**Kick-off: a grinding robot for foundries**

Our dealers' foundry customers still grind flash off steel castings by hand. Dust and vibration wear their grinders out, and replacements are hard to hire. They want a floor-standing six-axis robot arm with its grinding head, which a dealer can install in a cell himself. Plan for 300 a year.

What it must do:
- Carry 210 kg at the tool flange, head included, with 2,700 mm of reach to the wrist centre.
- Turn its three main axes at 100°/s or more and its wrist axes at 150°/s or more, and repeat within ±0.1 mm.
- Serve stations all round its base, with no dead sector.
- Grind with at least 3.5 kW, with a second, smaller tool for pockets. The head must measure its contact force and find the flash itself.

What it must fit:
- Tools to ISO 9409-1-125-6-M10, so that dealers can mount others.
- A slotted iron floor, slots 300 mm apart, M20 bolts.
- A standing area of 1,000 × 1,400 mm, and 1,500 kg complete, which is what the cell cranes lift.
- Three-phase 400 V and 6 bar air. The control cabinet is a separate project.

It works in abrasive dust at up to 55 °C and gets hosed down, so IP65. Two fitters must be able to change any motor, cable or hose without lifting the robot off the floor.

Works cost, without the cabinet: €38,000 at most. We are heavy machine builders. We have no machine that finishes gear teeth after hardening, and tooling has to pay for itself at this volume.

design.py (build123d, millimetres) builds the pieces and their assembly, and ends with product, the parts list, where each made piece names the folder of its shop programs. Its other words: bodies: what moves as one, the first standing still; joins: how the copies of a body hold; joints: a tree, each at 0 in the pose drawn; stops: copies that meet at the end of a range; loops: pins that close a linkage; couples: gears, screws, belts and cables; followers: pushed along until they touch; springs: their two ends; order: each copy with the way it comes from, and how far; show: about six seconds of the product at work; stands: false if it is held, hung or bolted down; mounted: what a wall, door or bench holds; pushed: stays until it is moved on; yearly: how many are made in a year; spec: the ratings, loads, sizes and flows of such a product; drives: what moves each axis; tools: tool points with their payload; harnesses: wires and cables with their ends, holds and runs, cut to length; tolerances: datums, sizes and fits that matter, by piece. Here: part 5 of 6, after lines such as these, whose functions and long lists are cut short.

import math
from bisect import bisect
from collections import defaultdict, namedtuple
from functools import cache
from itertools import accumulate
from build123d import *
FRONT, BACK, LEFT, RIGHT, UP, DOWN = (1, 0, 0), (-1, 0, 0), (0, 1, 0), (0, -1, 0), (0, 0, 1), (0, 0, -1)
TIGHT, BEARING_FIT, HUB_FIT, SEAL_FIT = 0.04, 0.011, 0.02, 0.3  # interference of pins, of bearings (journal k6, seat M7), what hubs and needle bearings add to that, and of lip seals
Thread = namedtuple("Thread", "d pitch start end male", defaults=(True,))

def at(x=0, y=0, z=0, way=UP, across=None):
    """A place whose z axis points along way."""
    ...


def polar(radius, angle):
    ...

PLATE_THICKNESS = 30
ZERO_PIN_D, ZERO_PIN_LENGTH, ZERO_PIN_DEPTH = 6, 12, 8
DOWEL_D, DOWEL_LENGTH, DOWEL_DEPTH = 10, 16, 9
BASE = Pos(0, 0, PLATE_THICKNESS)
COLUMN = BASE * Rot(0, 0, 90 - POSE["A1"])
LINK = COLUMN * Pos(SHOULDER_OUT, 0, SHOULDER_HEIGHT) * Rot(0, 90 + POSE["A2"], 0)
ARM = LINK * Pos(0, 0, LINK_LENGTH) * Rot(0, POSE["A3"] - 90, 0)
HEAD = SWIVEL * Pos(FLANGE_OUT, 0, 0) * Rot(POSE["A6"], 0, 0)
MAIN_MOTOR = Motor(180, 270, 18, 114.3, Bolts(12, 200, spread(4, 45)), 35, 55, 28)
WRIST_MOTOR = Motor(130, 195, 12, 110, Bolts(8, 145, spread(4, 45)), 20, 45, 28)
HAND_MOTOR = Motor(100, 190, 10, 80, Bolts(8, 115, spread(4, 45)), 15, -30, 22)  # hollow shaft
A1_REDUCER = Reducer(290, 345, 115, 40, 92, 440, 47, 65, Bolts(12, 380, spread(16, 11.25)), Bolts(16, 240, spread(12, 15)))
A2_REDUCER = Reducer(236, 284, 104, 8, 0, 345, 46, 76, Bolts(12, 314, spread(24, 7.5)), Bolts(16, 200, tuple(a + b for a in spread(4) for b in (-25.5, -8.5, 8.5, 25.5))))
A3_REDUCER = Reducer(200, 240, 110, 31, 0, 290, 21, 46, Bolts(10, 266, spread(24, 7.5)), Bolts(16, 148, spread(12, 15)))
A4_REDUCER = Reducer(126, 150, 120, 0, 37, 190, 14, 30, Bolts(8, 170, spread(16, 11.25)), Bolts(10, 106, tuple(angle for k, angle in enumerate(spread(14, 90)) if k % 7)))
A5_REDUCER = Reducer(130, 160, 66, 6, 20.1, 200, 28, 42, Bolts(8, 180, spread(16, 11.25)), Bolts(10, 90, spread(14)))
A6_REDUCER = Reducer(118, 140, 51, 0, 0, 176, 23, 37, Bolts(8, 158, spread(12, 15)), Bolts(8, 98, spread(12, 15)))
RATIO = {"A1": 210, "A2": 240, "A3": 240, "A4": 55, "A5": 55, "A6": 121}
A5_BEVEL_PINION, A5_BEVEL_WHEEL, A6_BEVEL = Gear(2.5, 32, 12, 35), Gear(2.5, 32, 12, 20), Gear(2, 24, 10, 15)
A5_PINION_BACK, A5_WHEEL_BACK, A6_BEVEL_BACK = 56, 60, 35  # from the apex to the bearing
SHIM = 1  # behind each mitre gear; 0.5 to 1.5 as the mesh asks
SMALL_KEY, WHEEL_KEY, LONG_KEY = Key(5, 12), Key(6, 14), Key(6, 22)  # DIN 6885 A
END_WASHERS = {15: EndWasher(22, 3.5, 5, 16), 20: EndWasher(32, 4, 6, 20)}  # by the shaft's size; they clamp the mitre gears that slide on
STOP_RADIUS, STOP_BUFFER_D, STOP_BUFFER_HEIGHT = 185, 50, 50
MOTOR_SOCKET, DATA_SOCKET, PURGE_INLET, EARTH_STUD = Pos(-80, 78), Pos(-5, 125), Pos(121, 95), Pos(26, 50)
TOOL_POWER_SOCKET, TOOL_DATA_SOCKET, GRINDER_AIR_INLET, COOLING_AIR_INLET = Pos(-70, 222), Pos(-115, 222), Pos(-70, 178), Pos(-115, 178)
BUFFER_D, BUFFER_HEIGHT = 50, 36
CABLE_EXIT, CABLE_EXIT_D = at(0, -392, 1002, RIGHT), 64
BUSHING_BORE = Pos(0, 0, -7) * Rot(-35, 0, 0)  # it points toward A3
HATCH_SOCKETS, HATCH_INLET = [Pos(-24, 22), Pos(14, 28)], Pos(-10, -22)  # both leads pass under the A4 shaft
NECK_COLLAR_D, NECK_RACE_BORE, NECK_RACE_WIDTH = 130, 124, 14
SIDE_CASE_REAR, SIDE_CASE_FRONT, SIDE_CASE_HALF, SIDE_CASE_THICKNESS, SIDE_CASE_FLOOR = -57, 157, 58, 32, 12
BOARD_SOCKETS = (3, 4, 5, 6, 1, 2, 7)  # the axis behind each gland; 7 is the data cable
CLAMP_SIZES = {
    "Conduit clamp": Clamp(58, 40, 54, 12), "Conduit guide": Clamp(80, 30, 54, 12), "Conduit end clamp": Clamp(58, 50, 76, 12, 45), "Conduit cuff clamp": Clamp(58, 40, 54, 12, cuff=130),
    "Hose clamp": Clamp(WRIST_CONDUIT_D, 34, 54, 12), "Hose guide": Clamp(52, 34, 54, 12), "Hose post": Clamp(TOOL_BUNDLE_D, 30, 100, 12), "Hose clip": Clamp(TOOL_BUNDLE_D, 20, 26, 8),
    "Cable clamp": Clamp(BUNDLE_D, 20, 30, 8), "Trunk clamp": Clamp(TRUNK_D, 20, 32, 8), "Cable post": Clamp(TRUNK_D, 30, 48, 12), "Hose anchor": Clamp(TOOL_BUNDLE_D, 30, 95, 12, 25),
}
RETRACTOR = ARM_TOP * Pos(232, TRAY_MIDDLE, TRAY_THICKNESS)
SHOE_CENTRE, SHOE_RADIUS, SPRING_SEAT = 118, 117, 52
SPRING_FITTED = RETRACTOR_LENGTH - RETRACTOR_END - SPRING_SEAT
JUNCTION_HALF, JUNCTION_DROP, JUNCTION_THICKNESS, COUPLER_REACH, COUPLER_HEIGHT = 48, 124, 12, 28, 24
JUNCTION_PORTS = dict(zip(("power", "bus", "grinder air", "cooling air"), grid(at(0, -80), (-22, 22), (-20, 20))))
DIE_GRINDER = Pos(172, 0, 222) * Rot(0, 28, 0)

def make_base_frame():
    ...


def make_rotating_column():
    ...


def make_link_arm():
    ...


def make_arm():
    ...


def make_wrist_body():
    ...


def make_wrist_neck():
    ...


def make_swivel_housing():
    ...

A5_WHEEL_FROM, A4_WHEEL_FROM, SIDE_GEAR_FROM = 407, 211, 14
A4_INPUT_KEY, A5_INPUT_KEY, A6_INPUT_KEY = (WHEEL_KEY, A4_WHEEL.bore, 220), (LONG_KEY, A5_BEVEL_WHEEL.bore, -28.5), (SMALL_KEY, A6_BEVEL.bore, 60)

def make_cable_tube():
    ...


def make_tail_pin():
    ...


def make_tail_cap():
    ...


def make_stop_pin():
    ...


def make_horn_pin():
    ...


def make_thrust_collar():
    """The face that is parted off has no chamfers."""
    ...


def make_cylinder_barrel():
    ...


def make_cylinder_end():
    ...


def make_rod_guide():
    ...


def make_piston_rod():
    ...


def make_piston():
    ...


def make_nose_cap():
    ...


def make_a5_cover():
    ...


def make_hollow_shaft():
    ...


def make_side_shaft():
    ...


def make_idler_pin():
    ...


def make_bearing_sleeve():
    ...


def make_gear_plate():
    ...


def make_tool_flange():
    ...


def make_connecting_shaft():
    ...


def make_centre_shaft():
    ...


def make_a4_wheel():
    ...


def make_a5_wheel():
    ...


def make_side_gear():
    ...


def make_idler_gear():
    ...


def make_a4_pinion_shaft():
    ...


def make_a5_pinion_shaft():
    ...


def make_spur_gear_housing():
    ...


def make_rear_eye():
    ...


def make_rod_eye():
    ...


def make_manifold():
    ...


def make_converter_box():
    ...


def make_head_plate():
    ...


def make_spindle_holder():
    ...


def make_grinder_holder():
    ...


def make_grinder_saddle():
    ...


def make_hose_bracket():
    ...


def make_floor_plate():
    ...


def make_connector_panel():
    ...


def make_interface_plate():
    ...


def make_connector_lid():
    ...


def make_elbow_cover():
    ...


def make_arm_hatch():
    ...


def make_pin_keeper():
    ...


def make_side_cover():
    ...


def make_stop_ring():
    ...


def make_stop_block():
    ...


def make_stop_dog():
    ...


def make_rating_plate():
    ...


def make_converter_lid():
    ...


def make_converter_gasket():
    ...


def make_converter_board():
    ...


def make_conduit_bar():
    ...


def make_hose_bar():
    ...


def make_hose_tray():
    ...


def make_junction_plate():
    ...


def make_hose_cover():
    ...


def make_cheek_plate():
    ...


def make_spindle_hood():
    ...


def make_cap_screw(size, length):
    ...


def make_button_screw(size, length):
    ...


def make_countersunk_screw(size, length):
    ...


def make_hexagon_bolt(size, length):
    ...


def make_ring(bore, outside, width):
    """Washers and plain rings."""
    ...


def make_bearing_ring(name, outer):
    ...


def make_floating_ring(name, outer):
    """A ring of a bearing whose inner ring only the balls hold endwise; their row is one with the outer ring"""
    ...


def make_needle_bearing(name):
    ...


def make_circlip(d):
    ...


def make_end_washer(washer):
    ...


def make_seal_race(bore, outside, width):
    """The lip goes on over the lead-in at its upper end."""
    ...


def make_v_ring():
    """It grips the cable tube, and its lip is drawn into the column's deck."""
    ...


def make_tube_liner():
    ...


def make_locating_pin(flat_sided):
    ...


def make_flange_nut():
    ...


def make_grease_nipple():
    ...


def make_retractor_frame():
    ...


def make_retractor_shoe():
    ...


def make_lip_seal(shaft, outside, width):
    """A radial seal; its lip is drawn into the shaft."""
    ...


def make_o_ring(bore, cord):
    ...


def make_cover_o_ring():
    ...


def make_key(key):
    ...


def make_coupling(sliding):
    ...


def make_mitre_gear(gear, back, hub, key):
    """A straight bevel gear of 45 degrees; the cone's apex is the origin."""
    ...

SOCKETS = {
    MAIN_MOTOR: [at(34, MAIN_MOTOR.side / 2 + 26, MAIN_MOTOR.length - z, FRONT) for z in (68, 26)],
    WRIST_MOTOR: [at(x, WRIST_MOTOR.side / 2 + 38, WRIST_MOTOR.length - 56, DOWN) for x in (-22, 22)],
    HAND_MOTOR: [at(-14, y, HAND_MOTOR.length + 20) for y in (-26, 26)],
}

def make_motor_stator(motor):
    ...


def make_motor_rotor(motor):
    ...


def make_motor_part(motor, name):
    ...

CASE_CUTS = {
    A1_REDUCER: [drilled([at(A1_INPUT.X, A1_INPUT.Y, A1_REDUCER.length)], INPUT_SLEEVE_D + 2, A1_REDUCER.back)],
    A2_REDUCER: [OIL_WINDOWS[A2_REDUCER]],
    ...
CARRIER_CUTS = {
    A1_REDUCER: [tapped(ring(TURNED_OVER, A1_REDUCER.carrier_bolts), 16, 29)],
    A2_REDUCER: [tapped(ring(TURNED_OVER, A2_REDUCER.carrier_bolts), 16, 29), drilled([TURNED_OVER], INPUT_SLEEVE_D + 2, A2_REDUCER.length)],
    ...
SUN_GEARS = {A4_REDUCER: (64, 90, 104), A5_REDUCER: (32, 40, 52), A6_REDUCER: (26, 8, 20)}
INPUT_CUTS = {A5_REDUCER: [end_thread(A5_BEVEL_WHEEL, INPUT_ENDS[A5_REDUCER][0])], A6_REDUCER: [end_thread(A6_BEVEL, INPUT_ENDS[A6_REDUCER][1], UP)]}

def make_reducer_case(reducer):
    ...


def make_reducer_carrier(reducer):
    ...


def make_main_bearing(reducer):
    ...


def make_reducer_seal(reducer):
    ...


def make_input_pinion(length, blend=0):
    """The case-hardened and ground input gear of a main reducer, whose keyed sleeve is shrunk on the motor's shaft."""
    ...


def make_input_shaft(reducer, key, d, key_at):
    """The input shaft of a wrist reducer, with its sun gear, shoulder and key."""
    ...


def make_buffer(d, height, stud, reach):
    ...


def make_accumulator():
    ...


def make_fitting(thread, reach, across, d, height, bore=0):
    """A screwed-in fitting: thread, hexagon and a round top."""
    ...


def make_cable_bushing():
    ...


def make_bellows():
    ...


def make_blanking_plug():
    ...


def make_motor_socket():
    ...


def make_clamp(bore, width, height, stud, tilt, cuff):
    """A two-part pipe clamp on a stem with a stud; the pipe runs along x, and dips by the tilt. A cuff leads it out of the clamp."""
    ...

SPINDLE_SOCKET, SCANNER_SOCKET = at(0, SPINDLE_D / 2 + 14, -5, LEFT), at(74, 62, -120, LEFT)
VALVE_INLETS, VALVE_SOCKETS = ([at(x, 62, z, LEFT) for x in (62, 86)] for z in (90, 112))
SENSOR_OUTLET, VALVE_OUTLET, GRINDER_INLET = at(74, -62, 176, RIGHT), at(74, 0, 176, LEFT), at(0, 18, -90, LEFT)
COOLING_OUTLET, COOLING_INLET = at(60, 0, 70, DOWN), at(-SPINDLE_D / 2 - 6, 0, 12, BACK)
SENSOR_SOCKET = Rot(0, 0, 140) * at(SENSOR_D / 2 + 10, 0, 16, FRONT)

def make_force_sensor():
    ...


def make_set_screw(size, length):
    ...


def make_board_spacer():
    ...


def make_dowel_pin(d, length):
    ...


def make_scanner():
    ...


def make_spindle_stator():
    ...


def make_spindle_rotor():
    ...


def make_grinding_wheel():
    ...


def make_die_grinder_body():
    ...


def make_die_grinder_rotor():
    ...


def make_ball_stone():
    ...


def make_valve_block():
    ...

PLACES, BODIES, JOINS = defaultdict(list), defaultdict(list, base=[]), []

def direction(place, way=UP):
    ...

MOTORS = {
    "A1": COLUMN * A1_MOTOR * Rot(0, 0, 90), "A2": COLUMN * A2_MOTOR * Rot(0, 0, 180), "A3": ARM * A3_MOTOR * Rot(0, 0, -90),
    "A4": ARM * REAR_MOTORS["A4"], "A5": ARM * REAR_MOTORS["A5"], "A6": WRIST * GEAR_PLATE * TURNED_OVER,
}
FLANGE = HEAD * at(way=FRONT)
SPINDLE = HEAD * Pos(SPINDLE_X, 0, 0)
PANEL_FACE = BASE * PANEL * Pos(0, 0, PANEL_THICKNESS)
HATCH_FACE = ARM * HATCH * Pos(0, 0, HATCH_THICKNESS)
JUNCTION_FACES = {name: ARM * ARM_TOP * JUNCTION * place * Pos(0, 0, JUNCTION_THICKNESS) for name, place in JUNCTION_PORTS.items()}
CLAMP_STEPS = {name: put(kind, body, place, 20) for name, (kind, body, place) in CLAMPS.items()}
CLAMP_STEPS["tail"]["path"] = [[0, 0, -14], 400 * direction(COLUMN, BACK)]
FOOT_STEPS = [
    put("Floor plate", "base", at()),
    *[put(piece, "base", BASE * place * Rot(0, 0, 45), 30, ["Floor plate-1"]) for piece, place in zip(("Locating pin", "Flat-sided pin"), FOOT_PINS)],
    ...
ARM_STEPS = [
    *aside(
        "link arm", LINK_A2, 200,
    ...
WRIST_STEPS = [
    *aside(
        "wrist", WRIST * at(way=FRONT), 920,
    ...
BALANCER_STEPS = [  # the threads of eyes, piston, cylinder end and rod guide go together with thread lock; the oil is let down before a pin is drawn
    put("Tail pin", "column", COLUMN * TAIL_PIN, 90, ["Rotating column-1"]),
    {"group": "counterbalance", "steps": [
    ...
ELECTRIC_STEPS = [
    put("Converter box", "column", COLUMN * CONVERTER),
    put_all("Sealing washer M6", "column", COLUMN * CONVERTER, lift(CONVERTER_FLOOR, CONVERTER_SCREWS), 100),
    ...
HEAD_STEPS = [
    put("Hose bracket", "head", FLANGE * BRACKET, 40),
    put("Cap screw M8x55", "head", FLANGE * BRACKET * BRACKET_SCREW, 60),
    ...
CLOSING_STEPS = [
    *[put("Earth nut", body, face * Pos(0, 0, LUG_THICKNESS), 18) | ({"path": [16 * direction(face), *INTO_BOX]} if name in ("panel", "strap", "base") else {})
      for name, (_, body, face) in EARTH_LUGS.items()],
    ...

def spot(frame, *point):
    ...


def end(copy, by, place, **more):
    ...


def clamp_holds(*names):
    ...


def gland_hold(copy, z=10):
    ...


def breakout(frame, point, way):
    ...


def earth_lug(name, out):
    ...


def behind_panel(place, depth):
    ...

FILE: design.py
def motor_cable(axis):
    size, d, amps, brake_amps = (2.5, 11.5, 10, 1.3) if axis == 1 else (4, 12.8, 14, 1.3) if axis < 4 else (1.5, 10.2, 6, 0.7)
    power, brake = 4 * (axis - 1), 24 + 2 * (axis - 1)
    cores = [("U", power + 1, "black", amps), ("V", power + 2, "brown", amps), ("PE", power + 4, "green-yellow", 0),
             ("BRAKE+", brake + 1, "white 0.5 mm2", brake_amps), ("BRAKE-", brake + 2, "blue 0.5 mm2", brake_amps), ("W", power + 3, "grey", amps)]
    return {"kind": f"6x{size} screened robot cable", "d": d, "from": "motors", "to": f"power {axis}",
            "cores": [[f"A{axis}_{net}", str(contact), str(pin), colour, load] for pin, (net, contact, colour, load) in enumerate(cores, 1)]}


def plain_cable(kind, d, start, finish, nets, amps):
    colours = ("white", "brown", "green", "yellow", "grey", "pink", "blue", "red")
    return {"kind": kind, "d": d, "from": start, "to": finish,
            "cores": [[net, str(pin), str(pin), *(("green-yellow", 0) if net == "PE" else (colour, amps))] for pin, (net, colour) in enumerate(zip(nets, colours), 1)]}


def resolver_cable(axis):
    nets = ["EXC_A" if axis < 4 else "EXC_B", "GND", f"SIN{axis}", "VMID", f"COS{axis}", "VMID", f"TEMP{axis}", "GND"]
    return plain_cable("8x0.14 screened twisted-pair robot cable", 6.4, f"board {axis}", f"resolver {axis}", nets, 0.05)


def motor_ends(kind, axes):
    stators = ["Main motor stator-1", "Main motor stator-2", "Main motor stator-3", "Wrist motor stator-1", "Wrist motor stator-2", "Hand motor stator-1"]
    sizes = [MAIN_MOTOR] * 3 + [WRIST_MOTOR] * 2 + [HAND_MOTOR]
    socket, pins = (0, 6) if kind == "power" else (1, 12)
    return {f"{kind} {axis}": end(stators[axis - 1], f"{'M17' if axis == 6 else 'M23'} {pins}", MOTORS[f"A{axis}"] * SOCKETS[sizes[axis - 1]][socket], fitted_in_place=True, keyed="numbered sleeve") for axis in axes}


def board_ends(*numbers):
    return {f"board {number}": {"board": "Converter board-1", "ref": f"J{number}", "fitted_in_place": True, "keyed": "in line with its gland"} for number in numbers}


def board_glands(*numbers):
    return {f"gland {number}": gland_hold(f"Cable gland M12-{BOARD_SOCKETS.index(number) + 1}") for number in numbers}


def way(frame, *points):
    return [spot(frame, *point) for point in points]


def covered(cover, *via):
    return {"via": list(via), "cover": cover}


def hose(size, start, finish, colour="blue"):
    return {"kind": f"{colour} PU hose {size[0]}x{size[1]}", "d": size[0], "from": start, "to": finish}


def bus_cable(start, finish, colour="black"):
    return plain_cable(f"{colour} 4x0.5 screened twisted-pair robot cable", 6.8, start, finish, TOOL_NETS, 1)


def spindle_cable(kind, start, finish):
    cable = plain_cable(kind, 10.2, start, finish, SPINDLE_NETS, 8)
    return cable | {"cores": cable["cores"] + [["PTC+", "5", "5", "grey 0.5 mm2", 0.01], ["PTC-", "6", "6", "pink 0.5 mm2", 0.01]]}


def lead(name, start, finish, length, points, cable):
    return {"name": name, "ends": {"a": start, "b": finish}, "runs": [["a", length, *points, "b"]], "cables": [cable]}


SPINDLE_NETS, TOOL_NETS, DATA_NETS = ["SPINDLE_U", "SPINDLE_V", "PE", "SPINDLE_W"], ["TOOL_24V", "BUS_A", "TOOL_0V", "BUS_B"], ["+24V", "GND", "RS485_A", "RS485_B"]
ARM_AXES = (3, 4, 5, 6)
BEFORE_LIDS = CLAMP_STEPS["head"]["put"][0]
A6_SOCKETS = {"power": ("Round socket-4", "M23 6", HATCH_FACE * HATCH_SOCKETS[0]), "resolver": ("Round socket-5", "M23 12", HATCH_FACE * HATCH_SOCKETS[1])}

ROBOT_HARNESS = {
    "name": "Robot",
    "after": BEFORE_LIDS,
    "ends": {
        "motors": end("Motor socket-1", "heavy-duty 36", behind_panel(MOTOR_SOCKET, 12), amps=16, fitted_in_place=True),
        "data": end("Round socket-1", "solder", behind_panel(DATA_SOCKET, 14), pitch=3),
        "base earth": earth_lug("base", BACK),
        "link earth": earth_lug("link", direction(LINK, (0.6, 0, -0.8))),
        "purge in": end("Air fitting-1", "fitting", behind_panel(PURGE_INLET, 14)),
        "purge out": end("Air fitting-4", "fitting", HATCH_FACE * HATCH_INLET * Pos(0, 0, 22), after="Air fitting-4"),
        **{f"{kind} 6": end(socket, plug, place * Pos(0, 0, 24), fitted_in_place=True) for kind, (socket, plug, place) in A6_SOCKETS.items()},
        **motor_ends("power", range(1, 6)), **motor_ends("resolver", ARM_AXES[:-1]), **board_ends(*ARM_AXES, 7),
    },
    "holds": {
        **clamp_holds("base cables", "column top", "tail", "ledge", "link foot", "arm top"), **board_glands(*ARM_AXES, 7),
        "link head": {"by": "Cable bushing-1", "at": (LINK * CABLE_EXIT * BUSHING_BORE).position, "along": direction(LINK * CABLE_EXIT * BUSHING_BORE)},
        "resolvers": breakout(COLUMN, (-385, 50, 560), DOWN), "wrist motors": breakout(ARM, (-115, 180, 125), DOWN),
    },
    "runs": [
        covered("sleeve", "motors", 76, "base cables"), ["data", 175, "base cables"], ["purge in", 275, "base cables"],
        ["base earth", 240, *way(BASE, (20, -335, 45), (-55, -340, 55)), "base cables"], ["link foot", 140, *way(LINK, (-22, -295, -165)), "link earth"],
        # A1 twists this free length. It is let down through the cable tube and drawn out through the cable way, where it finds its own bow.
        covered("sleeve", "base cables", 1350, *way(BASE, (-35, -175, 35), (55, -100, 22), (100, -25, 30), (60, 5, 80), (5, 5, 135), (-16, 0, 220)), *way(COLUMN, (-5, 14, 400), (-20, 12, 630), (-140, 30, 690)), "column top"),
        ["column top", 570, *way(COLUMN, (-350, 130, 630), (-290, 290, 570), (-170, 320, 535)), "power 1"],
        ["column top", 1015, *way(COLUMN, (-370, 150, 660), (-200, 330, 680), (100, 290, 700)), "power 2"],
        ["column top", 160, *way(COLUMN, (-305, 20, 634)), "gland 7", 69, "board 7"],
        covered("sleeve", "column top", 590, *way(COLUMN, (-360, 100, 570), (-300, 110, 400), (-275, 10, 312)), "tail"),
        *[[f"board {axis}", 69, f"gland {axis}", 150, "resolvers"] for axis in ARM_AXES],
        covered("sleeve", "resolvers", 385, *way(COLUMN, (-340, 40, 390), (-300, -10, 320)), "tail"),
        covered("sleeve", "tail", 400, *way(COLUMN, (-180, -200, 305), (-70, -260, 305)), "ledge"),
        covered("sleeve", "ledge", 600, *way(COLUMN, (250, -285, 280), (375, -305, 370)), "link foot"),
        covered("sleeve", "link foot", 1150, *way(LINK, (0, -330, 200), (0, -305, 830), (0, -325, 935)), "link head"),
        covered("sleeve", "link head", 830, *way(LINK, (0, -432, 1085), (15, -415, 1210)), *way(ARM, (20, -330, 250), (140, -170, 290)), "arm top"),
        ["arm top", 425, *way(ARM, (190, 200, 260)), "power 3"], ["arm top", 480, *way(ARM, (195, 230, 270)), "resolver 3"],
        covered("sleeve", "arm top", 470, *way(ARM, (130, 100, 285), (10, 165, 255), (-90, 180, 215)), "wrist motors"),
        *[["wrist motors", length, *way(ARM, *points), name] for name, length, *points in (
            ("power 4", 285, (-105, 130, 25)), ("resolver 4", 245, (-130, 145, 25)), ("power 5", 410, (-90, 120, 5), (-100, 10, 5)), ("resolver 5", 400, (-120, 140, -10), (-135, 20, 0)))],
        ["arm top", 570, *way(ARM, (185, 190, 250), (270, 320, 180), (365, 305, 110)), "power 6"],
        ["arm top", 590, *way(ARM, (185, 170, 250), (290, 300, 190), (405, 295, 115)), "resolver 6"],
        ["arm top", 440, *way(ARM, (185, 130, 240), (270, 200, 195), (365, 205, 155)), "purge out"],
    ],
    "cables": [
        *[motor_cable(axis) for axis in range(1, 7)], *[resolver_cable(axis) for axis in ARM_AXES],
        plain_cable("4x0.25 screened twisted-pair robot cable", 6.4, "data", "board 7", DATA_NETS, 0.3),
        hose((6, 4), "purge in", "purge out"),
    ],
    "wires": [["PE", "base earth.1", "link earth.1", "4 mm2 green-yellow flex"]],
}


def column_resolver(axis, length, *points):
    return {"name": f"Resolver A{axis}", "after": BEFORE_LIDS, "ends": board_ends(axis) | motor_ends("resolver", [axis]), "holds": board_glands(axis),
            "runs": [[f"board {axis}", 69, f"gland {axis}", length, *way(COLUMN, *points), f"resolver {axis}"]], "cables": [resolver_cable(axis)]}


def a6_lead(kind, cable, length, *points):
    """It is soldered to its socket at the bench, and plugged on the motor before the hatch is shut."""
    socket, _, place = A6_SOCKETS[kind]
    inside, motor = end(socket, "solder", place * at(0, 0, -14, DOWN), pitch=2), motor_ends(kind, [6])[f"{kind} 6"] | {"fitted_in_place": False}
    cable |= {"from": "a", "to": "b", "cores": [[net, pin, pin, *rest] for net, _, pin, *rest in cable["cores"]]}
    return lead(f"A6 {kind} lead", inside, motor, length, way(ARM, *points), cable) | {"after": BEFORE_LIDS}


def junction_ends(front):
    plug, fitting = (at(0, 0, COUPLER_HEIGHT), at(0, 0, 22)) if front else (at(0, 0, -COUPLER_REACH, DOWN), at(0, 0, -14, DOWN))
    ports = ("Power coupler-1", "M23 6", plug), ("Bus coupler-1", "M12 4", plug), ("Wide air fitting-2", "fitting", fitting), ("Air fitting-3", "fitting", fitting)
    return {name: end(copy, by, face * mouth, keyed="insert coded S") for (name, face), (copy, by, mouth) in zip(JUNCTION_FACES.items(), ports)}


def tool_lines(start, finish):
    """start, finish: the names of the ends, with a gap for the line's."""
    power, bus, grinder, cooling = [(start.format(name), finish.format(name)) for name in JUNCTION_PORTS]
    return [spindle_cable("6x1.5 screened robot cable", *power), bus_cable(*bus), hose(GRINDER_HOSE, *grinder), hose(COOLING_HOSE, *cooling)]


GRINDER_HOSE, COOLING_HOSE = (14, 10), (10, 7)
SHOE_LOOP = [(SHOE_CENTRE + x, y, CLAMP_SIZES["Hose clamp"].height) for x, y in (polar(SHOE_RADIUS, angle) for angle in range(90, 271, 45))]
TOOL_HARNESS = {
    "name": "Tool supply",
    "after": BEFORE_LIDS,
    "ends": {
        "power in": end("Round socket-2", "solder", behind_panel(TOOL_POWER_SOCKET, 12), pitch=4),
        "bus in": end("Round socket-3", "solder", behind_panel(TOOL_DATA_SOCKET, 12), pitch=3),
        "grinder air in": end("Wide air fitting-1", "fitting", behind_panel(GRINDER_AIR_INLET, 12)),
        "cooling air in": end("Air fitting-2", "fitting", behind_panel(COOLING_AIR_INLET, 12)),
        **{name: plug | {"fitted_in_place": True} for name, plug in junction_ends(front=False).items()},
    },
    "holds": clamp_holds("base hoses", "hose post", "conduit start", "conduit low", "conduit end", "under arm"),
    "runs": [
        *[[f"{name} in", length, "base hoses"] for name, length in zip(JUNCTION_PORTS, (200, 230, 180, 210))],
        covered("blue sleeve", "base hoses", 1340, *way(BASE, (15, -170, 80), (10, -70, 80), (6, -24, 135), (18, -12, 210), (18, 10, 315)), *way(COLUMN, (42, 14, 440), (56, 40, 620), (-72, 30, 755)), "hose post"),
        covered("blue sleeve", "hose post", 640, *way(COLUMN, (-285, -330, 670), (-225, -400, 560), (-140, -400, 465), (-50, -375, 412)), "conduit start"),
        covered("conduit 44", "conduit start", 560, *way(COLUMN, (230, -455, 430), (325, -490, 560)), "conduit low"),
        covered("conduit 44", "conduit low", 1705, *way(LINK, (4, -492, 500), (-6, -492, 890)), *way(ARM, (130, -540, -30), (170, -580, 100), (270, -500, 220), (370, -340, 240)), "conduit end"),
        covered("blue sleeve", "conduit end", 305, *way(ARM, (420, -120, 15)), "under arm"),
        *[["under arm", length, *way(ARM, (445, 110, -10), (465, 205, 75)), name] for name, length in zip(JUNCTION_PORTS, (365, 415, 440, 465))],
    ],
    "cables": tool_lines("{} in", "{}"),
}

WRIST_HARNESS = {
    "name": "Wrist supply",
    "after": BEFORE_LIDS,
    "ends": {
        **junction_ends(front=True),
        "power out": end("Spindle stator-1", "M23 6", SPINDLE * SPINDLE_SOCKET),
        "bus out": end("Valve block-1", "M12 4", HEAD * VALVE_SOCKETS[0], keyed="pins in, sockets out"),
        **{f"{name} air out": end("Valve block-1", "fitting", HEAD * place) for name, place in zip(("grinder", "cooling"), VALVE_INLETS)},
    },
    "holds": clamp_holds("forearm", "head"),
    "runs": [
        *[[name, length, *way(ARM, (785, 255, 235)), "forearm"] for name, length in zip(JUNCTION_PORTS, (305, 300, 360, 355))],
        # The loop on the hose tray pays out through the hose guide as the wrist turns, and the retractor draws it back.
        # Beyond 105 degrees of A5 this head can meet the wrist body and pinch the hose: the cell's program keeps within that.
        covered("conduit 29", "forearm", 1880, *way(ARM * RETRACTOR, *SHOE_LOOP), *way(ARM, (660, 25, 316), (880, 90, 310), (1080, 290, 300), (1290, 230, 400)), "head"),
        # Only these slack loops cross the force sensor; they keep their shape, and are tared with the head.
        ["head", 500, *way(HEAD, (110, 265, 190), (190, 280, 110), (185, 230, 20)), "power out"], ["head", 300, *way(HEAD, (62, 225, 195), (62, 170, 145)), "bus out"],
        *[["head", length, *way(HEAD, (80, 220, 180), (85, 155, 130)), f"{name} air out"] for name, length in (("grinder", 350), ("cooling", 335))],
    ],
    "cables": tool_lines("{}", "{} out"),
}

HEAD_LEADS = [
    lead("Scanner lead", end("Valve block-1", "M12 4", HEAD * VALVE_SOCKETS[1], keyed="pins in, sockets out"), end("Scanner-1", "M12 4", HEAD * SCANNER_SOCKET), 410, way(HEAD, (85, 225, 0)), bus_cable("a", "b")),
    lead("Sensor lead", end("Valve block-1", "M12 4", HEAD * SENSOR_OUTLET * Rot(0, 0, 90), exit=direction(HEAD, BACK)), end("Force sensor-1", "M12 4", FLANGE * SENSOR_SOCKET, exit=direction(HEAD, BACK)),
         270, way(HEAD, (0, -85, 186), (-55, -85, 150), (-50, -90, 80)), bus_cable("a", "b", "green")),
    lead("Grinder hose", end("Valve block-1", "fitting", HEAD * VALVE_OUTLET), end("Die grinder body-1", "fitting", HEAD * DIE_GRINDER * GRINDER_INLET), 310, way(HEAD, (65, 80, 200), (115, 130, 190), (155, 85, 150)), hose((12, 9), "a", "b", "black")),
    lead("Cooling hose", end("Valve block-1", "fitting", HEAD * COOLING_OUTLET), end("Spindle stator-1", "fitting", SPINDLE * COOLING_INLET), 102, [], hose(COOLING_HOSE, "a", "b")),
]


def to_cabinet(x):
    """Where a lead goes down into the floor."""
    return {"by": "open", "at": [x, -720, 8], "out": UP}


def on_panel(copy, by, place, height, **more):
    return end(copy, by, PANEL_FACE * place * Pos(0, 0, height), **more)


MOTOR_LINE = {"kind": "grey 36x4 screened hybrid cable", "d": 28, "from": "a", "to": "b", "cores": [[net, pin, pin, *rest] for axis in range(1, 7) for net, pin, _, *rest in motor_cable(axis)["cores"]]}
CABINET_LEADS = [
    lead("Motor line", on_panel("Motor socket-1", "heavy-duty 36", MOTOR_SOCKET, 28, amps=16), {"by": "open", "at": [-120, -760, 16], "out": [0.3, 0.45, 0.85]}, 280, [], MOTOR_LINE),
    lead("Data line", on_panel("Round socket-1", "M23 6", DATA_SOCKET, 24, keyed="insert coded N"), {"by": "open", "at": [-95, -712, 6], "out": [0.4, 0.8, 0.5]}, 270, [], plain_cable("grey 4x0.25 screened twisted-pair cable", 6.4, "a", "b", DATA_NETS, 0.3)),
    lead("Spindle line", on_panel("Round socket-2", "M23 6", TOOL_POWER_SOCKET, 26, keyed="power insert"), to_cabinet(-185), 400, [(-120, -670, 190)], spindle_cable("grey 6x1.5 screened cable", "a", "b")),
    lead("Bus line", on_panel("Round socket-3", "M23 6", TOOL_DATA_SOCKET, 26, keyed="insert coded S"), to_cabinet(-215), 380, [(-150, -660, 190)], bus_cable("a", "b")),
    lead("Grinder air line", on_panel("Wide air fitting-1", "fitting", GRINDER_AIR_INLET, 24), to_cabinet(-148), 420, [(-108, -650, 160)], hose(GRINDER_HOSE, "a", "b")),
    lead("Cooling air line", on_panel("Air fitting-2", "fitting", COOLING_AIR_INLET, 24), to_cabinet(-168), 420, [(-128, -650, 160)], hose(COOLING_HOSE, "a", "b")),
    lead("Purge line", on_panel("Air fitting-1", "fitting", PURGE_INLET, 22), to_cabinet(-200), 660, [(0, -585, 105), (-60, -745, 160), (-135, -790, 125)], hose((6, 4), "a", "b")),
    {"name": "Earth lead", "after": BEFORE_LIDS, "ends": {"a": earth_lug("supply", BACK), "b": {"by": "open", "at": [-75, -712, 6], "out": [0.2, 0.85, 0.5]}},
     "runs": [["a", 340, (-30, -500, 75), "b"]], "wires": [["PE", "a.1", "b.1", "16 mm2 green-yellow"]]},
]

HARNESSES = [
    ROBOT_HARNESS,
    column_resolver(1, 605, (-335, 60, 690), (-280, 250, 640), (-170, 305, 580)),
    column_resolver(2, 810, (-315, 60, 700), (-150, 200, 720), (100, 220, 760)),
    a6_lead("power", motor_cable(6), 210, (390, 30, 97)),
    a6_lead("resolver", resolver_cable(6), 190, (420, 50, 95)),
    {"name": "Earth strap", "after": BEFORE_LIDS, "ends": {"a": earth_lug("panel", UP), "b": earth_lug("strap", BACK)}, "runs": [["a", 150, "b"]], "wires": [["PE", "a.1", "b.1", "10 mm2 green-yellow flex"]]},
    TOOL_HARNESS,
    WRIST_HARNESS,
    *HEAD_LEADS,
    *CABINET_LEADS,
]

if __name__ == "__main__":
    assembly = Compound(children=[
        PLACES["Cable post"][0] * make_clamp(*CLAMP_SIZES["Cable post"]),  # Cable post-1
        *[place * make_clamp(*CLAMP_SIZES["Hose post"]) for place in PLACES["Hose post"]],  # Hose post
        *[place * make_clamp(*CLAMP_SIZES["Cable clamp"]) for place in PLACES["Cable clamp"]],  # Cable clamp
        PLACES["Conduit clamp"][0] * make_clamp(*CLAMP_SIZES["Conduit clamp"]),  # Conduit clamp-1
        PLACES["Conduit cuff clamp"][0] * make_clamp(*CLAMP_SIZES["Conduit cuff clamp"]),  # Conduit cuff clamp-1
        PLACES["Conduit guide"][0] * make_clamp(*CLAMP_SIZES["Conduit guide"]),  # Conduit guide-1
        PLACES["Conduit end clamp"][0] * make_clamp(*CLAMP_SIZES["Conduit end clamp"]),  # Conduit end clamp-1
        PLACES["Hose clip"][0] * make_clamp(*CLAMP_SIZES["Hose clip"]),  # Hose clip-1
        *[place * make_clamp(*CLAMP_SIZES["Hose clamp"]) for place in PLACES["Hose clamp"]],  # Hose clamp
        PLACES["Hose guide"][0] * make_clamp(*CLAMP_SIZES["Hose guide"]),  # Hose guide-1
        PLACES["Floor plate"][0] * make_floor_plate(),  # Floor plate-1
        *[place * make_ring(21, 37, 3) for place in PLACES["Washer M20"]],  # Washer M20
        *[place * make_hexagon_bolt(20, PLATE_THICKNESS + 3) for place in PLACES["Floor bolt"]],  # Floor bolt
        PLACES["Rotating column"][0] * make_rotating_column(),  # Rotating column-1
        PLACES["Shaft seal 90"][0] * make_lip_seal(90, 110 + SEAL_FIT, 12),  # Shaft seal 90-1
        PLACES["A1 reducer case"][0] * make_reducer_case(A1_REDUCER),  # A1 reducer case-1
        PLACES["A1 reducer carrier"][0] * make_reducer_carrier(A1_REDUCER),  # A1 reducer carrier-1
        *[place * make_main_bearing(A1_REDUCER) for place in PLACES["A1 main bearing"]],  # A1 main bearing
        PLACES["A1 reducer seal"][0] * make_reducer_seal(A1_REDUCER),  # A1 reducer seal-1
        PLACES["O-ring 205x2.5"][0] * make_o_ring(205, 2.5),  # O-ring 205x2.5-1
        PLACES["O-ring 341x2.5"][0] * make_o_ring(341, 2.5),  # O-ring 341x2.5-1
        *[place * make_cap_screw(12, 40) for place in PLACES["Cap screw M12x40"]],  # Cap screw M12x40
        PLACES["Base frame"][0] * make_base_frame(),  # Base frame-1
        *[place * make_cap_screw(16, 50) for place in PLACES["Cap screw M16x50"]],  # Cap screw M16x50
        PLACES["Cable tube"][0] * make_cable_tube(),  # Cable tube-1
        PLACES["O-ring 86x2.5"][0] * make_o_ring(86, 2.5),  # O-ring 86x2.5-1
        *[place * make_cap_screw(6, 16) for place in PLACES["Cap screw M6x16"]],  # Cap screw M6x16
        *[place * make_ring(25, 44, 4) for place in PLACES["Washer M24"]],  # Washer M24
        *[place * make_hexagon_bolt(24, 65) for place in PLACES["Foot bolt"]],  # Foot bolt
        PLACES["Oil plug"][0] * make_fitting(16, 12, 22, 16, 8),  # Oil plug-1
        *[place * make_set_screw(12, 10) for place in PLACES["Drain plug"]],  # Drain plug
        *[place * make_motor_stator(MAIN_MOTOR) for place in PLACES["Main motor stator"]],  # Main motor stator
        *[place * make_motor_rotor(MAIN_MOTOR) for place in PLACES["Main motor rotor"]],  # Main motor rotor
        *[place * make_motor_part(MAIN_MOTOR, "front bearing") for place in PLACES["Main motor bearing"]],  # Main motor bearing
        *[place * make_motor_part(MAIN_MOTOR, "brake") for place in PLACES["Main motor brake"]],  # Main motor brake
        *[place * make_motor_part(MAIN_MOTOR, "resolver") for place in PLACES["Main motor resolver"]],  # Main motor resolver
        PLACES["A1 input pinion"][0] * make_input_pinion(73),  # A1 input pinion-1
        *[place * make_o_ring(109, 2.5) for place in PLACES["O-ring 109x2.5"]],  # O-ring 109x2.5
        *[place * make_cap_screw(12, 35) for place in PLACES["Cap screw M12x35"]],  # Cap screw M12x35
        PLACES["Link arm"][0] * make_link_arm(),  # Link arm-1
        PLACES["A2 reducer case"][0] * make_reducer_case(A2_REDUCER),  # A2 reducer case-1
        PLACES["A2 reducer carrier"][0] * make_reducer_carrier(A2_REDUCER),  # A2 reducer carrier-1
        *[place * make_main_bearing(A2_REDUCER) for place in PLACES["A2 main bearing"]],  # A2 main bearing
        PLACES["A2 reducer seal"][0] * make_reducer_seal(A2_REDUCER),  # A2 reducer seal-1
        *[place * make_o_ring(105, 2.5) for place in PLACES["O-ring 105x2.5"]],  # O-ring 105x2.5
        PLACES["O-ring 280x2.5"][0] * make_o_ring(280, 2.5),  # O-ring 280x2.5-1
        *[place * make_cap_screw(12, 50) for place in PLACES["Cap screw M12x50"]],  # Cap screw M12x50
        *[place * make_buffer(BUFFER_D, BUFFER_HEIGHT, 10, 15) for place in PLACES["Buffer"]],  # Buffer
        PLACES["A2 input pinion"][0] * make_input_pinion(139),  # A2 input pinion-1
        PLACES["Arm"][0] * make_arm(),  # Arm-1
        PLACES["Shaft seal 30"][0] * make_lip_seal(30, 40 + SEAL_FIT, 7),  # Shaft seal 30-1
        PLACES["A3 reducer case"][0] * make_reducer_case(A3_REDUCER),  # A3 reducer case-1
        PLACES["A3 reducer carrier"][0] * make_reducer_carrier(A3_REDUCER),  # A3 reducer carrier-1
        *[place * make_main_bearing(A3_REDUCER) for place in PLACES["A3 main bearing"]],  # A3 main bearing
        PLACES["A3 reducer seal"][0] * make_reducer_seal(A3_REDUCER),  # A3 reducer seal-1
        PLACES["O-ring 236x2.5"][0] * make_o_ring(236, 2.5),  # O-ring 236x2.5-1
        *[place * make_cap_screw(10, 45) for place in PLACES["Cap screw M10x45"]],  # Cap screw M10x45
        *[place * make_cap_screw(16, 60) for place in PLACES["Cap screw M16x60"]],  # Cap screw M16x60
        PLACES["Elbow cover"][0] * make_elbow_cover(),  # Elbow cover-1
        *[place * make_button_screw(4, 10) for place in PLACES["Button screw M4x10"]],  # Button screw M4x10
        PLACES["A3 input pinion"][0] * make_input_pinion(256, blend=30),  # A3 input pinion-1
        PLACES["Wrist neck"][0] * make_wrist_neck(),  # Wrist neck-1
        PLACES["Swivel housing"][0] * make_swivel_housing(),  # Swivel housing-1
        PLACES["A5 reducer case"][0] * make_reducer_case(A5_REDUCER),  # A5 reducer case-1
        PLACES["A5 reducer carrier"][0] * make_reducer_carrier(A5_REDUCER),  # A5 reducer carrier-1
        *[place * make_main_bearing(A5_REDUCER) for place in PLACES["A5 main bearing"]],  # A5 main bearing
        PLACES["A5 reducer seal"][0] * make_reducer_seal(A5_REDUCER),  # A5 reducer seal-1

        PLACES["A5 input shaft"][0] * make_input_shaft(A5_REDUCER, *A5_INPUT_KEY),  # A5 input shaft-1
        PLACES["O-ring 156x2.5"][0] * make_o_ring(156, 2.5),  # O-ring 156x2.5-1
        *[place * make_cap_screw(8, 30) for place in PLACES["Cap screw M8x30"]],  # Cap screw M8x30
        PLACES["Bearing 6004 outer"][0] * make_bearing_ring("6004", outer=True),  # Bearing 6004 outer-1
        PLACES["Bearing 6004 inner"][0] * make_bearing_ring("6004", outer=False),  # Bearing 6004 inner-1
        *[place * make_key(LONG_KEY) for place in PLACES["Key 6x22"]],  # Key 6x22
        PLACES["A6 reducer case"][0] * make_reducer_case(A6_REDUCER),  # A6 reducer case-1
        PLACES["A6 reducer carrier"][0] * make_reducer_carrier(A6_REDUCER),  # A6 reducer carrier-1
        *[place * make_main_bearing(A6_REDUCER) for place in PLACES["A6 main bearing"]],  # A6 main bearing
        PLACES["A6 reducer seal"][0] * make_reducer_seal(A6_REDUCER),  # A6 reducer seal-1
        PLACES["A6 input shaft"][0] * make_input_shaft(A6_REDUCER, *A6_INPUT_KEY),  # A6 input shaft-1
        PLACES["O-ring 136x2.5"][0] * make_o_ring(136, 2.5),  # O-ring 136x2.5-1
        *[place * make_mitre_gear(A6_BEVEL, A6_BEVEL_BACK - SHIM, 26, SMALL_KEY) for place in PLACES["A6 mitre gear"]],  # A6 mitre gear
        *[place * make_cap_screw(10, 65) for place in PLACES["Cap screw M10x65"]],  # Cap screw M10x65
        PLACES["A5 cover"][0] * make_a5_cover(),  # A5 cover-1
        *[place * make_button_screw(4, 16) for place in PLACES["Button screw M4x16"]],  # Button screw M4x16
        PLACES["A5 mitre wheel"][0] * make_mitre_gear(A5_BEVEL_WHEEL, A5_WHEEL_BACK - SHIM, 34, WHEEL_KEY),  # A5 mitre wheel-1
        PLACES["Bearing sleeve"][0] * make_bearing_sleeve(),  # Bearing sleeve-1
        *[place * make_bearing_ring("61907", outer=True) for place in PLACES["Bearing 61907 outer"]],  # Bearing 61907 outer
        *[place * make_bearing_ring("61907", outer=False) for place in PLACES["Bearing 61907 inner"]],  # Bearing 61907 inner
        PLACES["Hollow shaft"][0] * make_hollow_shaft(),  # Hollow shaft-1
        *[place * make_key(WHEEL_KEY) for place in PLACES["Key 6x14"]],  # Key 6x14
        PLACES["A5 mitre pinion"][0] * make_mitre_gear(A5_BEVEL_PINION, A5_PINION_BACK - SHIM, 48, WHEEL_KEY),  # A5 mitre pinion-1
        PLACES["Centre shaft"][0] * make_centre_shaft(),  # Centre shaft-1
        *[place * make_key(SMALL_KEY) for place in PLACES["Key 5x12"]],  # Key 5x12
        PLACES["Bearing 61913 outer"][0] * make_floating_ring("61913", outer=True),  # Bearing 61913 outer-1
        PLACES["Bearing 61913 inner"][0] * make_floating_ring("61913", outer=False),  # Bearing 61913 inner-1
        PLACES["Shaft seal 72"][0] * make_lip_seal(72, 90 + SEAL_FIT, 10),  # Shaft seal 72-1
        PLACES["O-ring 58x2.5"][0] * make_o_ring(58, 2.5),  # O-ring 58x2.5-1
        PLACES["Spur gear housing"][0] * make_spur_gear_housing(),  # Spur gear housing-1
        PLACES["Seal race"][0] * make_seal_race(65, 72, 12),  # Seal race-1
        *[place * make_bearing_ring("6002", outer=True) for place in PLACES["Bearing 6002 outer"]],  # Bearing 6002 outer
        *[place * make_bearing_ring("6002", outer=False) for place in PLACES["Bearing 6002 inner"]],  # Bearing 6002 inner
        *[place * make_side_shaft() for place in PLACES["Side shaft"]],  # Side shaft
        *[place * make_side_gear() for place in PLACES["Side gear"]],  # Side gear
        PLACES["Idler pin"][0] * make_idler_pin(),  # Idler pin-1
        PLACES["Idler gear"][0] * make_idler_gear(),  # Idler gear-1
        *[place * make_cap_screw(8, 35) for place in PLACES["Cap screw M8x35"]],  # Cap screw M8x35
        PLACES["Cover O-ring"][0] * make_cover_o_ring(),  # Cover O-ring-1
        PLACES["Side cover"][0] * make_side_cover(),  # Side cover-1
        *[place * make_button_screw(5, 12) for place in PLACES["Button screw M5x12"]],  # Button screw M5x12
        PLACES["Tool flange"][0] * make_tool_flange(),  # Tool flange-1
        *[place * make_cap_screw(8, 20) for place in PLACES["Cap screw M8x20"]],  # Cap screw M8x20
        PLACES["Wrist body"][0] * make_wrist_body(),  # Wrist body-1
        *[place * make_cap_screw(10, 140) for place in PLACES["Cap screw M10x140"]],  # Cap screw M10x140
        PLACES["A4 reducer case"][0] * make_reducer_case(A4_REDUCER),  # A4 reducer case-1
        PLACES["A4 reducer carrier"][0] * make_reducer_carrier(A4_REDUCER),  # A4 reducer carrier-1
        *[place * make_main_bearing(A4_REDUCER) for place in PLACES["A4 main bearing"]],  # A4 main bearing
        PLACES["A4 reducer seal"][0] * make_reducer_seal(A4_REDUCER),  # A4 reducer seal-1
        PLACES["A4 input shaft"][0] * make_input_shaft(A4_REDUCER, *A4_INPUT_KEY),  # A4 input shaft-1
        PLACES["O-ring 146x2.5"][0] * make_o_ring(146, 2.5),  # O-ring 146x2.5-1
        PLACES["Nose cap"][0] * make_nose_cap(),  # Nose cap-1
        *[place * make_cap_screw(10, 80) for place in PLACES["Cap screw M10x80"]],  # Cap screw M10x80
        PLACES["A4 wheel"][0] * make_a4_wheel(),  # A4 wheel-1
        PLACES["A5 wheel"][0] * make_a5_wheel(),  # A5 wheel-1
        PLACES["Gear plate"][0] * make_gear_plate(),  # Gear plate-1
        *[place * make_o_ring(195, 2) for place in PLACES["O-ring 195x2"]],  # O-ring 195x2
        *[place * make_bearing_ring("61904", outer=True) for place in PLACES["Bearing 61904 outer"]],  # Bearing 61904 outer
        *[place * make_bearing_ring("61904", outer=False) for place in PLACES["Bearing 61904 inner"]],  # Bearing 61904 inner
        *[place * make_lip_seal(20, 32 + SEAL_FIT, 7) for place in PLACES["Shaft seal 20"]],  # Shaft seal 20
        PLACES["A4 pinion shaft"][0] * make_a4_pinion_shaft(),  # A4 pinion shaft-1
        PLACES["A5 pinion shaft"][0] * make_a5_pinion_shaft(),  # A5 pinion shaft-1
        *[place * make_ring(6.7, 11, 1) for place in PLACES["Sealing washer M6"]],  # Sealing washer M6
        PLACES["O-ring 75x2.5"][0] * make_o_ring(75, 2.5),  # O-ring 75x2.5-1
        PLACES["Hand motor stator"][0] * make_motor_stator(HAND_MOTOR),  # Hand motor stator-1
        PLACES["Hand motor rotor"][0] * make_motor_rotor(HAND_MOTOR),  # Hand motor rotor-1
        *[place * make_motor_part(HAND_MOTOR, "front bearing") for place in PLACES["Hand motor bearing"]],  # Hand motor bearing
        PLACES["Hand motor brake"][0] * make_motor_part(HAND_MOTOR, "brake"),  # Hand motor brake-1
        PLACES["Hand motor resolver"][0] * make_motor_part(HAND_MOTOR, "resolver"),  # Hand motor resolver-1
        PLACES["Shim pack"][0] * make_ring(8, 14, 2),  # Shim pack-1
        *[place * make_cap_screw(8, 25) for place in PLACES["Cap screw M8x25"]],  # Cap screw M8x25
        *[place * make_connecting_shaft() for place in PLACES["Connecting shaft"]],  # Connecting shaft
        *[place * make_coupling(sliding=False) for place in PLACES["Shaft coupling"]],  # Shaft coupling
        *[place * make_coupling(sliding=True) for place in PLACES["Motor coupling"]],  # Motor coupling
        *[place * make_motor_stator(WRIST_MOTOR) for place in PLACES["Wrist motor stator"]],  # Wrist motor stator
        *[place * make_motor_rotor(WRIST_MOTOR) for place in PLACES["Wrist motor rotor"]],  # Wrist motor rotor
        *[place * make_motor_part(WRIST_MOTOR, "front bearing") for place in PLACES["Wrist motor bearing"]],  # Wrist motor bearing
        *[place * make_motor_part(WRIST_MOTOR, "brake") for place in PLACES["Wrist motor brake"]],  # Wrist motor brake
        *[place * make_motor_part(WRIST_MOTOR, "resolver") for place in PLACES["Wrist motor resolver"]],  # Wrist motor resolver
        PLACES["Tail pin"][0] * make_tail_pin(),  # Tail pin-1
        PLACES["Piston rod"][0] * make_piston_rod(),  # Piston rod-1
        PLACES["Piston"][0] * make_piston(),  # Piston-1
        PLACES["Piston seal"][0] * make_ring(39, 51.4, 5.2),  # Piston seal-1
        PLACES["Cylinder barrel"][0] * make_cylinder_barrel(),  # Cylinder barrel-1
        PLACES["Breather"][0] * make_fitting(5, 5, 8, 7, 9, 2),  # Breather-1
        PLACES["Manifold"][0] * make_manifold(),  # Manifold-1
        PLACES["O-ring 60x2.5"][0] * make_o_ring(60, 2.5),  # O-ring 60x2.5-1
        PLACES["Rod guide"][0] * make_rod_guide(),  # Rod guide-1
        *[place * make_o_ring(53, 3) for place in PLACES["O-ring 53x3"]],  # O-ring 53x3
        PLACES["Rod seal"][0] * make_lip_seal(25, 33 + SEAL_FIT, 5.7),  # Rod seal-1
        PLACES["Rod wiper"][0] * make_lip_seal(25, 35 + SEAL_FIT, 7),  # Rod wiper-1
        PLACES["Bellows"][0] * make_bellows(),  # Bellows-1
        PLACES["Bellows clip"][0] * make_ring(73.6, 75, 7),  # Bellows clip-1
        PLACES["Rod eye"][0] * make_rod_eye(),  # Rod eye-1
        PLACES["Bearing NA6906 outer"][0] * make_bearing_ring("NA6906", outer=True),  # Bearing NA6906 outer-1
        PLACES["Bearing NA6906 inner"][0] * make_bearing_ring("NA6906", outer=False),  # Bearing NA6906 inner-1
        *[place * make_thrust_collar() for place in PLACES["Thrust collar"]],  # Thrust collar
        PLACES["Cylinder end"][0] * make_cylinder_end(),  # Cylinder end-1
        PLACES["Rear eye"][0] * make_rear_eye(),  # Rear eye-1
        PLACES["Bearing NA6908 outer"][0] * make_bearing_ring("NA6908", outer=True),  # Bearing NA6908 outer-1
        PLACES["Bearing NA6908 inner"][0] * make_bearing_ring("NA6908", outer=False),  # Bearing NA6908 inner-1
        *[place * make_accumulator() for place in PLACES["Accumulator"]],  # Accumulator
        PLACES["Pressure gauge"][0] * make_fitting(12, 12, 17, 40, 28),  # Pressure gauge-1
        PLACES["Bleed plug"][0] * make_fitting(12, 12, 24, 12, 14),  # Bleed plug-1
        PLACES["Bursting disc"][0] * make_fitting(12, 12, 22, 18, 16),  # Bursting disc-1
        PLACES["Filling valve"][0] * make_fitting(12, 12, 17, 14, 24),  # Filling valve-1
        PLACES["Horn pin"][0] * make_horn_pin(),  # Horn pin-1
        PLACES["Pin keeper"][0] * make_pin_keeper(),  # Pin keeper-1
        *[place * make_countersunk_screw(8, 16) for place in PLACES["Countersunk screw M8x16"]],  # Countersunk screw M8x16
        PLACES["Tail cap"][0] * make_tail_cap(),  # Tail cap-1
        PLACES["Countersunk screw M12x35"][0] * make_countersunk_screw(12, 35),  # Countersunk screw M12x35-1
        PLACES["Converter box"][0] * make_converter_box(),  # Converter box-1
        *[place * make_cap_screw(6, 20) for place in PLACES["Cap screw M6x20"]],  # Cap screw M6x20
        *[place * make_board_spacer() for place in PLACES["Board spacer"]],  # Board spacer
        PLACES["Converter board"][0] * make_converter_board(),  # Converter board-1
        *[place * make_cap_screw(3, 8) for place in PLACES["Cap screw M3x8"]],  # Cap screw M3x8
        *[place * make_fitting(12, 7, 15, 14, 19, 6.6) for place in PLACES["Cable gland M12"]],  # Cable gland M12
        PLACES["Hose bar"][0] * make_hose_bar(),  # Hose bar-1
        PLACES["Conduit bar"][0] * make_conduit_bar(),  # Conduit bar-1
        PLACES["Connector panel"][0] * make_connector_panel(),  # Connector panel-1
        *[place * make_button_screw(6, 16) for place in PLACES["Button screw M6x16"]],  # Button screw M6x16
        *[place * make_blanking_plug() for place in PLACES["Blanking plug"]],  # Blanking plug
        PLACES["Motor socket"][0] * make_motor_socket(),  # Motor socket-1
        PLACES["Interface plate"][0] * make_interface_plate(),  # Interface plate-1
        *[place * make_fitting(20, 14, 27, 23, 24) for place in PLACES["Round socket"]],  # Round socket
        *[place * make_fitting(16, 14, 22, 18, 22, 8) for place in PLACES["Air fitting"]],  # Air fitting
        *[place * make_fitting(8, 18, 17, 8, 22) for place in PLACES["Earth stud"]],  # Earth stud
        PLACES["Hose tray"][0] * make_hose_tray(),  # Hose tray-1
        *[place * make_button_screw(8, 25) for place in PLACES["Button screw M8x25"]],  # Button screw M8x25
        PLACES["Cable bushing"][0] * make_cable_bushing(),  # Cable bushing-1
        *[place * make_dowel_pin(DOWEL_D, DOWEL_LENGTH) for place in PLACES["Dowel pin"]],  # Dowel pin
        PLACES["Force sensor"][0] * make_force_sensor(),  # Force sensor-1
        *[place * make_cap_screw(10, 25) for place in PLACES["Cap screw M10x25"]],  # Cap screw M10x25
        PLACES["Head plate"][0] * make_head_plate(),  # Head plate-1
        PLACES["Valve block"][0] * make_valve_block(),  # Valve block-1
        *[place * make_cap_screw(6, 30) for place in PLACES["Cap screw M6x30"]],  # Cap screw M6x30
        PLACES["Scanner"][0] * make_scanner(),  # Scanner-1
        PLACES["Grinder holder"][0] * make_grinder_holder(),  # Grinder holder-1
        PLACES["Die grinder body"][0] * make_die_grinder_body(),  # Die grinder body-1
        PLACES["Die grinder rotor"][0] * make_die_grinder_rotor(),  # Die grinder rotor-1
        PLACES["Set screw M8x10"][0] * make_set_screw(8, 10),  # Set screw M8x10-1
        PLACES["Ball stone"][0] * make_ball_stone(),  # Ball stone-1
        *[place * make_cheek_plate() for place in PLACES["Cheek plate"]],  # Cheek plate
        PLACES["Spindle holder"][0] * make_spindle_holder(),  # Spindle holder-1
        PLACES["Spindle stator"][0] * make_spindle_stator(),  # Spindle stator-1
        PLACES["Spindle rotor"][0] * make_spindle_rotor(),  # Spindle rotor-1
        PLACES["Spindle hood"][0] * make_spindle_hood(),  # Spindle hood-1
        PLACES["Grinding wheel"][0] * make_grinding_wheel(),  # Grinding wheel-1
        PLACES["Hose bracket"][0] * make_hose_bracket(),  # Hose bracket-1
        PLACES["Cap screw M8x55"][0] * make_cap_screw(8, 55),  # Cap screw M8x55-1
        PLACES["Grinder saddle"][0] * make_grinder_saddle(),  # Grinder saddle-1
        PLACES["Junction plate"][0] * make_junction_plate(),  # Junction plate-1
        PLACES["Power coupler"][0] * make_fitting(25, COUPLER_REACH, 30, 23, COUPLER_HEIGHT),  # Power coupler-1
        PLACES["Bus coupler"][0] * make_fitting(16, COUPLER_REACH, 19, 12, COUPLER_HEIGHT),  # Bus coupler-1
        *[place * make_fitting(22, 14, 27, 24, 22, 8) for place in PLACES["Wide air fitting"]],  # Wide air fitting
        PLACES["Hose anchor"][0] * make_clamp(*CLAMP_SIZES["Hose anchor"]),  # Hose anchor-1
        PLACES["Hose cover"][0] * make_hose_cover(),  # Hose cover-1
        PLACES["Arm hatch"][0] * make_arm_hatch(),  # Arm hatch-1
        PLACES["Connector lid"][0] * make_connector_lid(),  # Connector lid-1
        PLACES["Converter lid"][0] * make_converter_lid(),  # Converter lid-1
        PLACES["Trunk clamp"][0] * make_clamp(*CLAMP_SIZES["Trunk clamp"]),  # Trunk clamp-1
        PLACES["Locating pin"][0] * make_locating_pin(flat_sided=False),  # Locating pin-1
        PLACES["Flat-sided pin"][0] * make_locating_pin(flat_sided=True),  # Flat-sided pin-1
        *[place * make_dowel_pin(ZERO_PIN_D, ZERO_PIN_LENGTH) for place in PLACES["Zero pin"]],  # Zero pin
        PLACES["Rating plate"][0] * make_rating_plate(),  # Rating plate-1
        PLACES["Stop pin"][0] * make_stop_pin(),  # Stop pin-1
        PLACES["Stop ring"][0] * make_stop_ring(),  # Stop ring-1
        PLACES["Stop block"][0] * make_stop_block(),  # Stop block-1
        PLACES["Stop dog"][0] * make_stop_dog(),  # Stop dog-1
        *[place * make_cap_screw(12, 70) for place in PLACES["Cap screw M12x70"]],  # Cap screw M12x70
        *[place * make_countersunk_screw(8, 25) for place in PLACES["Countersunk screw M8x25"]],  # Countersunk screw M8x25
        *[place * make_buffer(STOP_BUFFER_D, STOP_BUFFER_HEIGHT, 10, 15) for place in PLACES["Stop buffer"]],  # Stop buffer
        PLACES["V-ring"][0] * make_v_ring(),  # V-ring-1
        *[place * make_tube_liner() for place in PLACES["Tube liner"]],  # Tube liner
        PLACES["Bearing NK30"][0] * make_needle_bearing("NK30"),  # Bearing NK30-1
        *[place * make_button_screw(4, 8) for place in PLACES["Button screw M4x8"]],  # Button screw M4x8
        PLACES["Neck race"][0] * make_seal_race(NECK_RACE_BORE, NECK_COLLAR_D, NECK_RACE_WIDTH),  # Neck race-1
        PLACES["Shaft seal 130"][0] * make_lip_seal(NECK_COLLAR_D, 150 + SEAL_FIT, 10),  # Shaft seal 130-1
        PLACES["Bearing HK1712"][0] * make_needle_bearing("HK1712"),  # Bearing HK1712-1
        *[place * make_ring(15.1, 21, SHIM) for place in PLACES["Shim 15"]],  # Shim 15
        PLACES["Shim 20"][0] * make_ring(20.1, 28, SHIM),  # Shim 20-1
        PLACES["Shim 30"][0] * make_ring(30.1, 41.8, 0.5),  # Shim 30-1
        PLACES["Shim 35"][0] * make_ring(35.1, 45, SHIM),  # Shim 35-1
        *[place * make_ring(15.1, 21, SIDE_GEAR_FROM - SIDE_CASE_FLOOR) for place in PLACES["Spacer ring"]],  # Spacer ring
        *[place * make_circlip(15) for place in PLACES["Circlip 15"]],  # Circlip 15
        PLACES["Circlip 32"][0] * make_circlip(32),  # Circlip 32-1
        *[place * make_circlip(35) for place in PLACES["Circlip 35"]],  # Circlip 35
        *[place * make_countersunk_screw(5, 12) for place in PLACES["Countersunk screw M5x12"]],  # Countersunk screw M5x12
        *[place * make_cap_screw(6, 70) for place in PLACES["Cap screw M6x70"]],  # Cap screw M6x70
        PLACES["O-ring 21x2.5"][0] * make_o_ring(21, 2.5),  # O-ring 21x2.5-1
        PLACES["Cuff clip"][0] * make_ring(29.6, 31, 5),  # Cuff clip-1
        *[place * make_lip_seal(30, 37 + SEAL_FIT, 4) for place in PLACES["Pivot seal 30"]],  # Pivot seal 30
        *[place * make_lip_seal(50, 62 + SEAL_FIT, 5) for place in PLACES["Pivot seal 50"]],  # Pivot seal 50
        *[place * make_grease_nipple() for place in PLACES["Grease nipple"]],  # Grease nipple
        *[place * make_flange_nut() for place in PLACES["Earth nut"]],  # Earth nut
        PLACES["Retractor frame"][0] * make_retractor_frame(),  # Retractor frame-1
        PLACES["Retractor shoe"][0] * make_retractor_shoe(),  # Retractor shoe-1
        *[place * make_ring(16.8, 20, SPRING_FITTED) for place in PLACES["Retractor spring"]],  # Retractor spring
        PLACES["Converter gasket"][0] * make_converter_gasket(),  # Converter gasket-1
        *[place * make_end_washer(END_WASHERS[15]) for place in PLACES["End washer 22"]],  # End washer 22
        PLACES["End washer 32"][0] * make_end_washer(END_WASHERS[20]),  # End washer 32-1
        *[place * make_countersunk_screw(5, 16) for place in PLACES["Countersunk screw M5x16"]],  # Countersunk screw M5x16
        PLACES["Countersunk screw M6x20"][0] * make_countersunk_screw(6, 20),  # Countersunk screw M6x20-1
        *[place * make_cap_screw(6, 25) for place in PLACES["Cap screw M6x25"]],  # Cap screw M6x25
        *[place * make_fitting(16, 10, 20, 16, 8) for place in PLACES["Screw plug"]],  # Screw plug
    ])

ORANGE, BLACK, DARK, BLUE = "#f4690f paint", "#1d1d20 paint", "#3a302d paint", "#7fc4e0 paint"
IRON, ALLOY, SHEET, STEEL, TOUGH, GEAR_STEEL = "ductile iron", "aluminium 6061-T6", "mild steel S235", "steel C45", "alloy steel 42CrMo4", "case-hardening steel 16MnCr5"
SCREW_KINDS = ("Cap", "ISO4762", "12.9"), ("Button", "ISO7380", "10.9"), ("Countersunk", "ISO10642", "10.9"), ("Set", "ISO4026", "45H")
PAINTED_OVER = ("Cap screw M10x45", "Button screw M4x8", "Countersunk screw M5x12")


def hole_threads(cuts):
    return [{"male": False, "d": cut.d, "pitch": cut.pitch, "from": place.position, "to": (place * Pos(0, 0, -cut.depth)).position} for cut in cuts if cut.kind == "tap" for place in cut.places]


def axial_threads(*threads):
    return [{"male": thread.male, "d": thread.d, "pitch": thread.pitch, "from": [0, 0, thread.start], "to": [0, 0, thread.end]} for thread in threads]


def made(material, finish, *names, threads=None):
    return {name: {"folder": name.lower().replace(" ", "_"), "material": material, "finish": finish} | ({"threads": threads} if threads else {}) for name in names}


def bought(name, material, finish, grams, threads=None):
    return {"bought": name, "material": material, "finish": finish, "grams": grams} | ({"threads": threads} if threads else {})


def screwed_in(name, material, finish, grams, d, pitch, reach):
    return bought(name, material, finish, grams, axial_threads(Thread(d, pitch, 0, -reach)))


def motor_pieces(piece, name, grams, stator_cuts=()):
    shares = {"stator": (0.62, BLACK), "rotor": (0.24, "steel"), "brake": (0.1, "blackened steel"), "bearing": (0.015, "steel"), "resolver": (0.01, "copper")}
    return {f"{piece} {part}": bought(name, "steel", finish, round(share * grams), hole_threads(stator_cuts if part == "stator" else ())) for part, (share, finish) in shares.items()}


def reducer_pieces(axis, reducer, rating, tilting, grams, input_grams, finish):
    name = f"cycloidal reducer {axis}, {rating} N m at 15 rpm, {RATIO[axis]}:1, with angular-contact main bearings for {tilting} N m"
    return {
        f"{axis} reducer case": bought(name, "steel", finish, round(0.36 * grams), hole_threads(CASE_CUTS.get(reducer, []))),
        f"{axis} reducer carrier": bought(name, "steel", "blackened steel", round(0.57 * grams), hole_threads(CARRIER_CUTS[reducer])),
        f"{axis} main bearing": bought(name, "steel", "steel", round(0.025 * grams)),
        f"{axis} reducer seal": bought(name, "rubber FKM", "black rubber", round(0.004 * grams)),
        f"{axis} input {'shaft' if reducer in SUN_GEARS else 'pinion'}": bought(name, "steel", "steel", input_grams, hole_threads(INPUT_CUTS.get(reducer, []))),
    }


PIECES = {
    **made(SHEET, "#7d6b60 paint", "Floor plate"),
    **made(IRON, DARK, "Base frame"),
    **made(IRON, ORANGE, "Rotating column", "Link arm", "Arm", "Wrist neck"),
    **made(IRON, "#2b2b30 paint", "Wrist body"),
    **made("aluminium A356", ORANGE, "Swivel housing"),  # temper T6: its M8 threads, 16 deep, strip at 45 kN
    **made(ALLOY, ORANGE, "Spur gear housing", "A5 cover"),
    **made("aluminium 5052-H32", ORANGE, "Side cover", "Elbow cover"),
    **made(SHEET, ORANGE, "Arm hatch"),
    **made(ALLOY, BLACK, "Nose cap", "Converter box"),
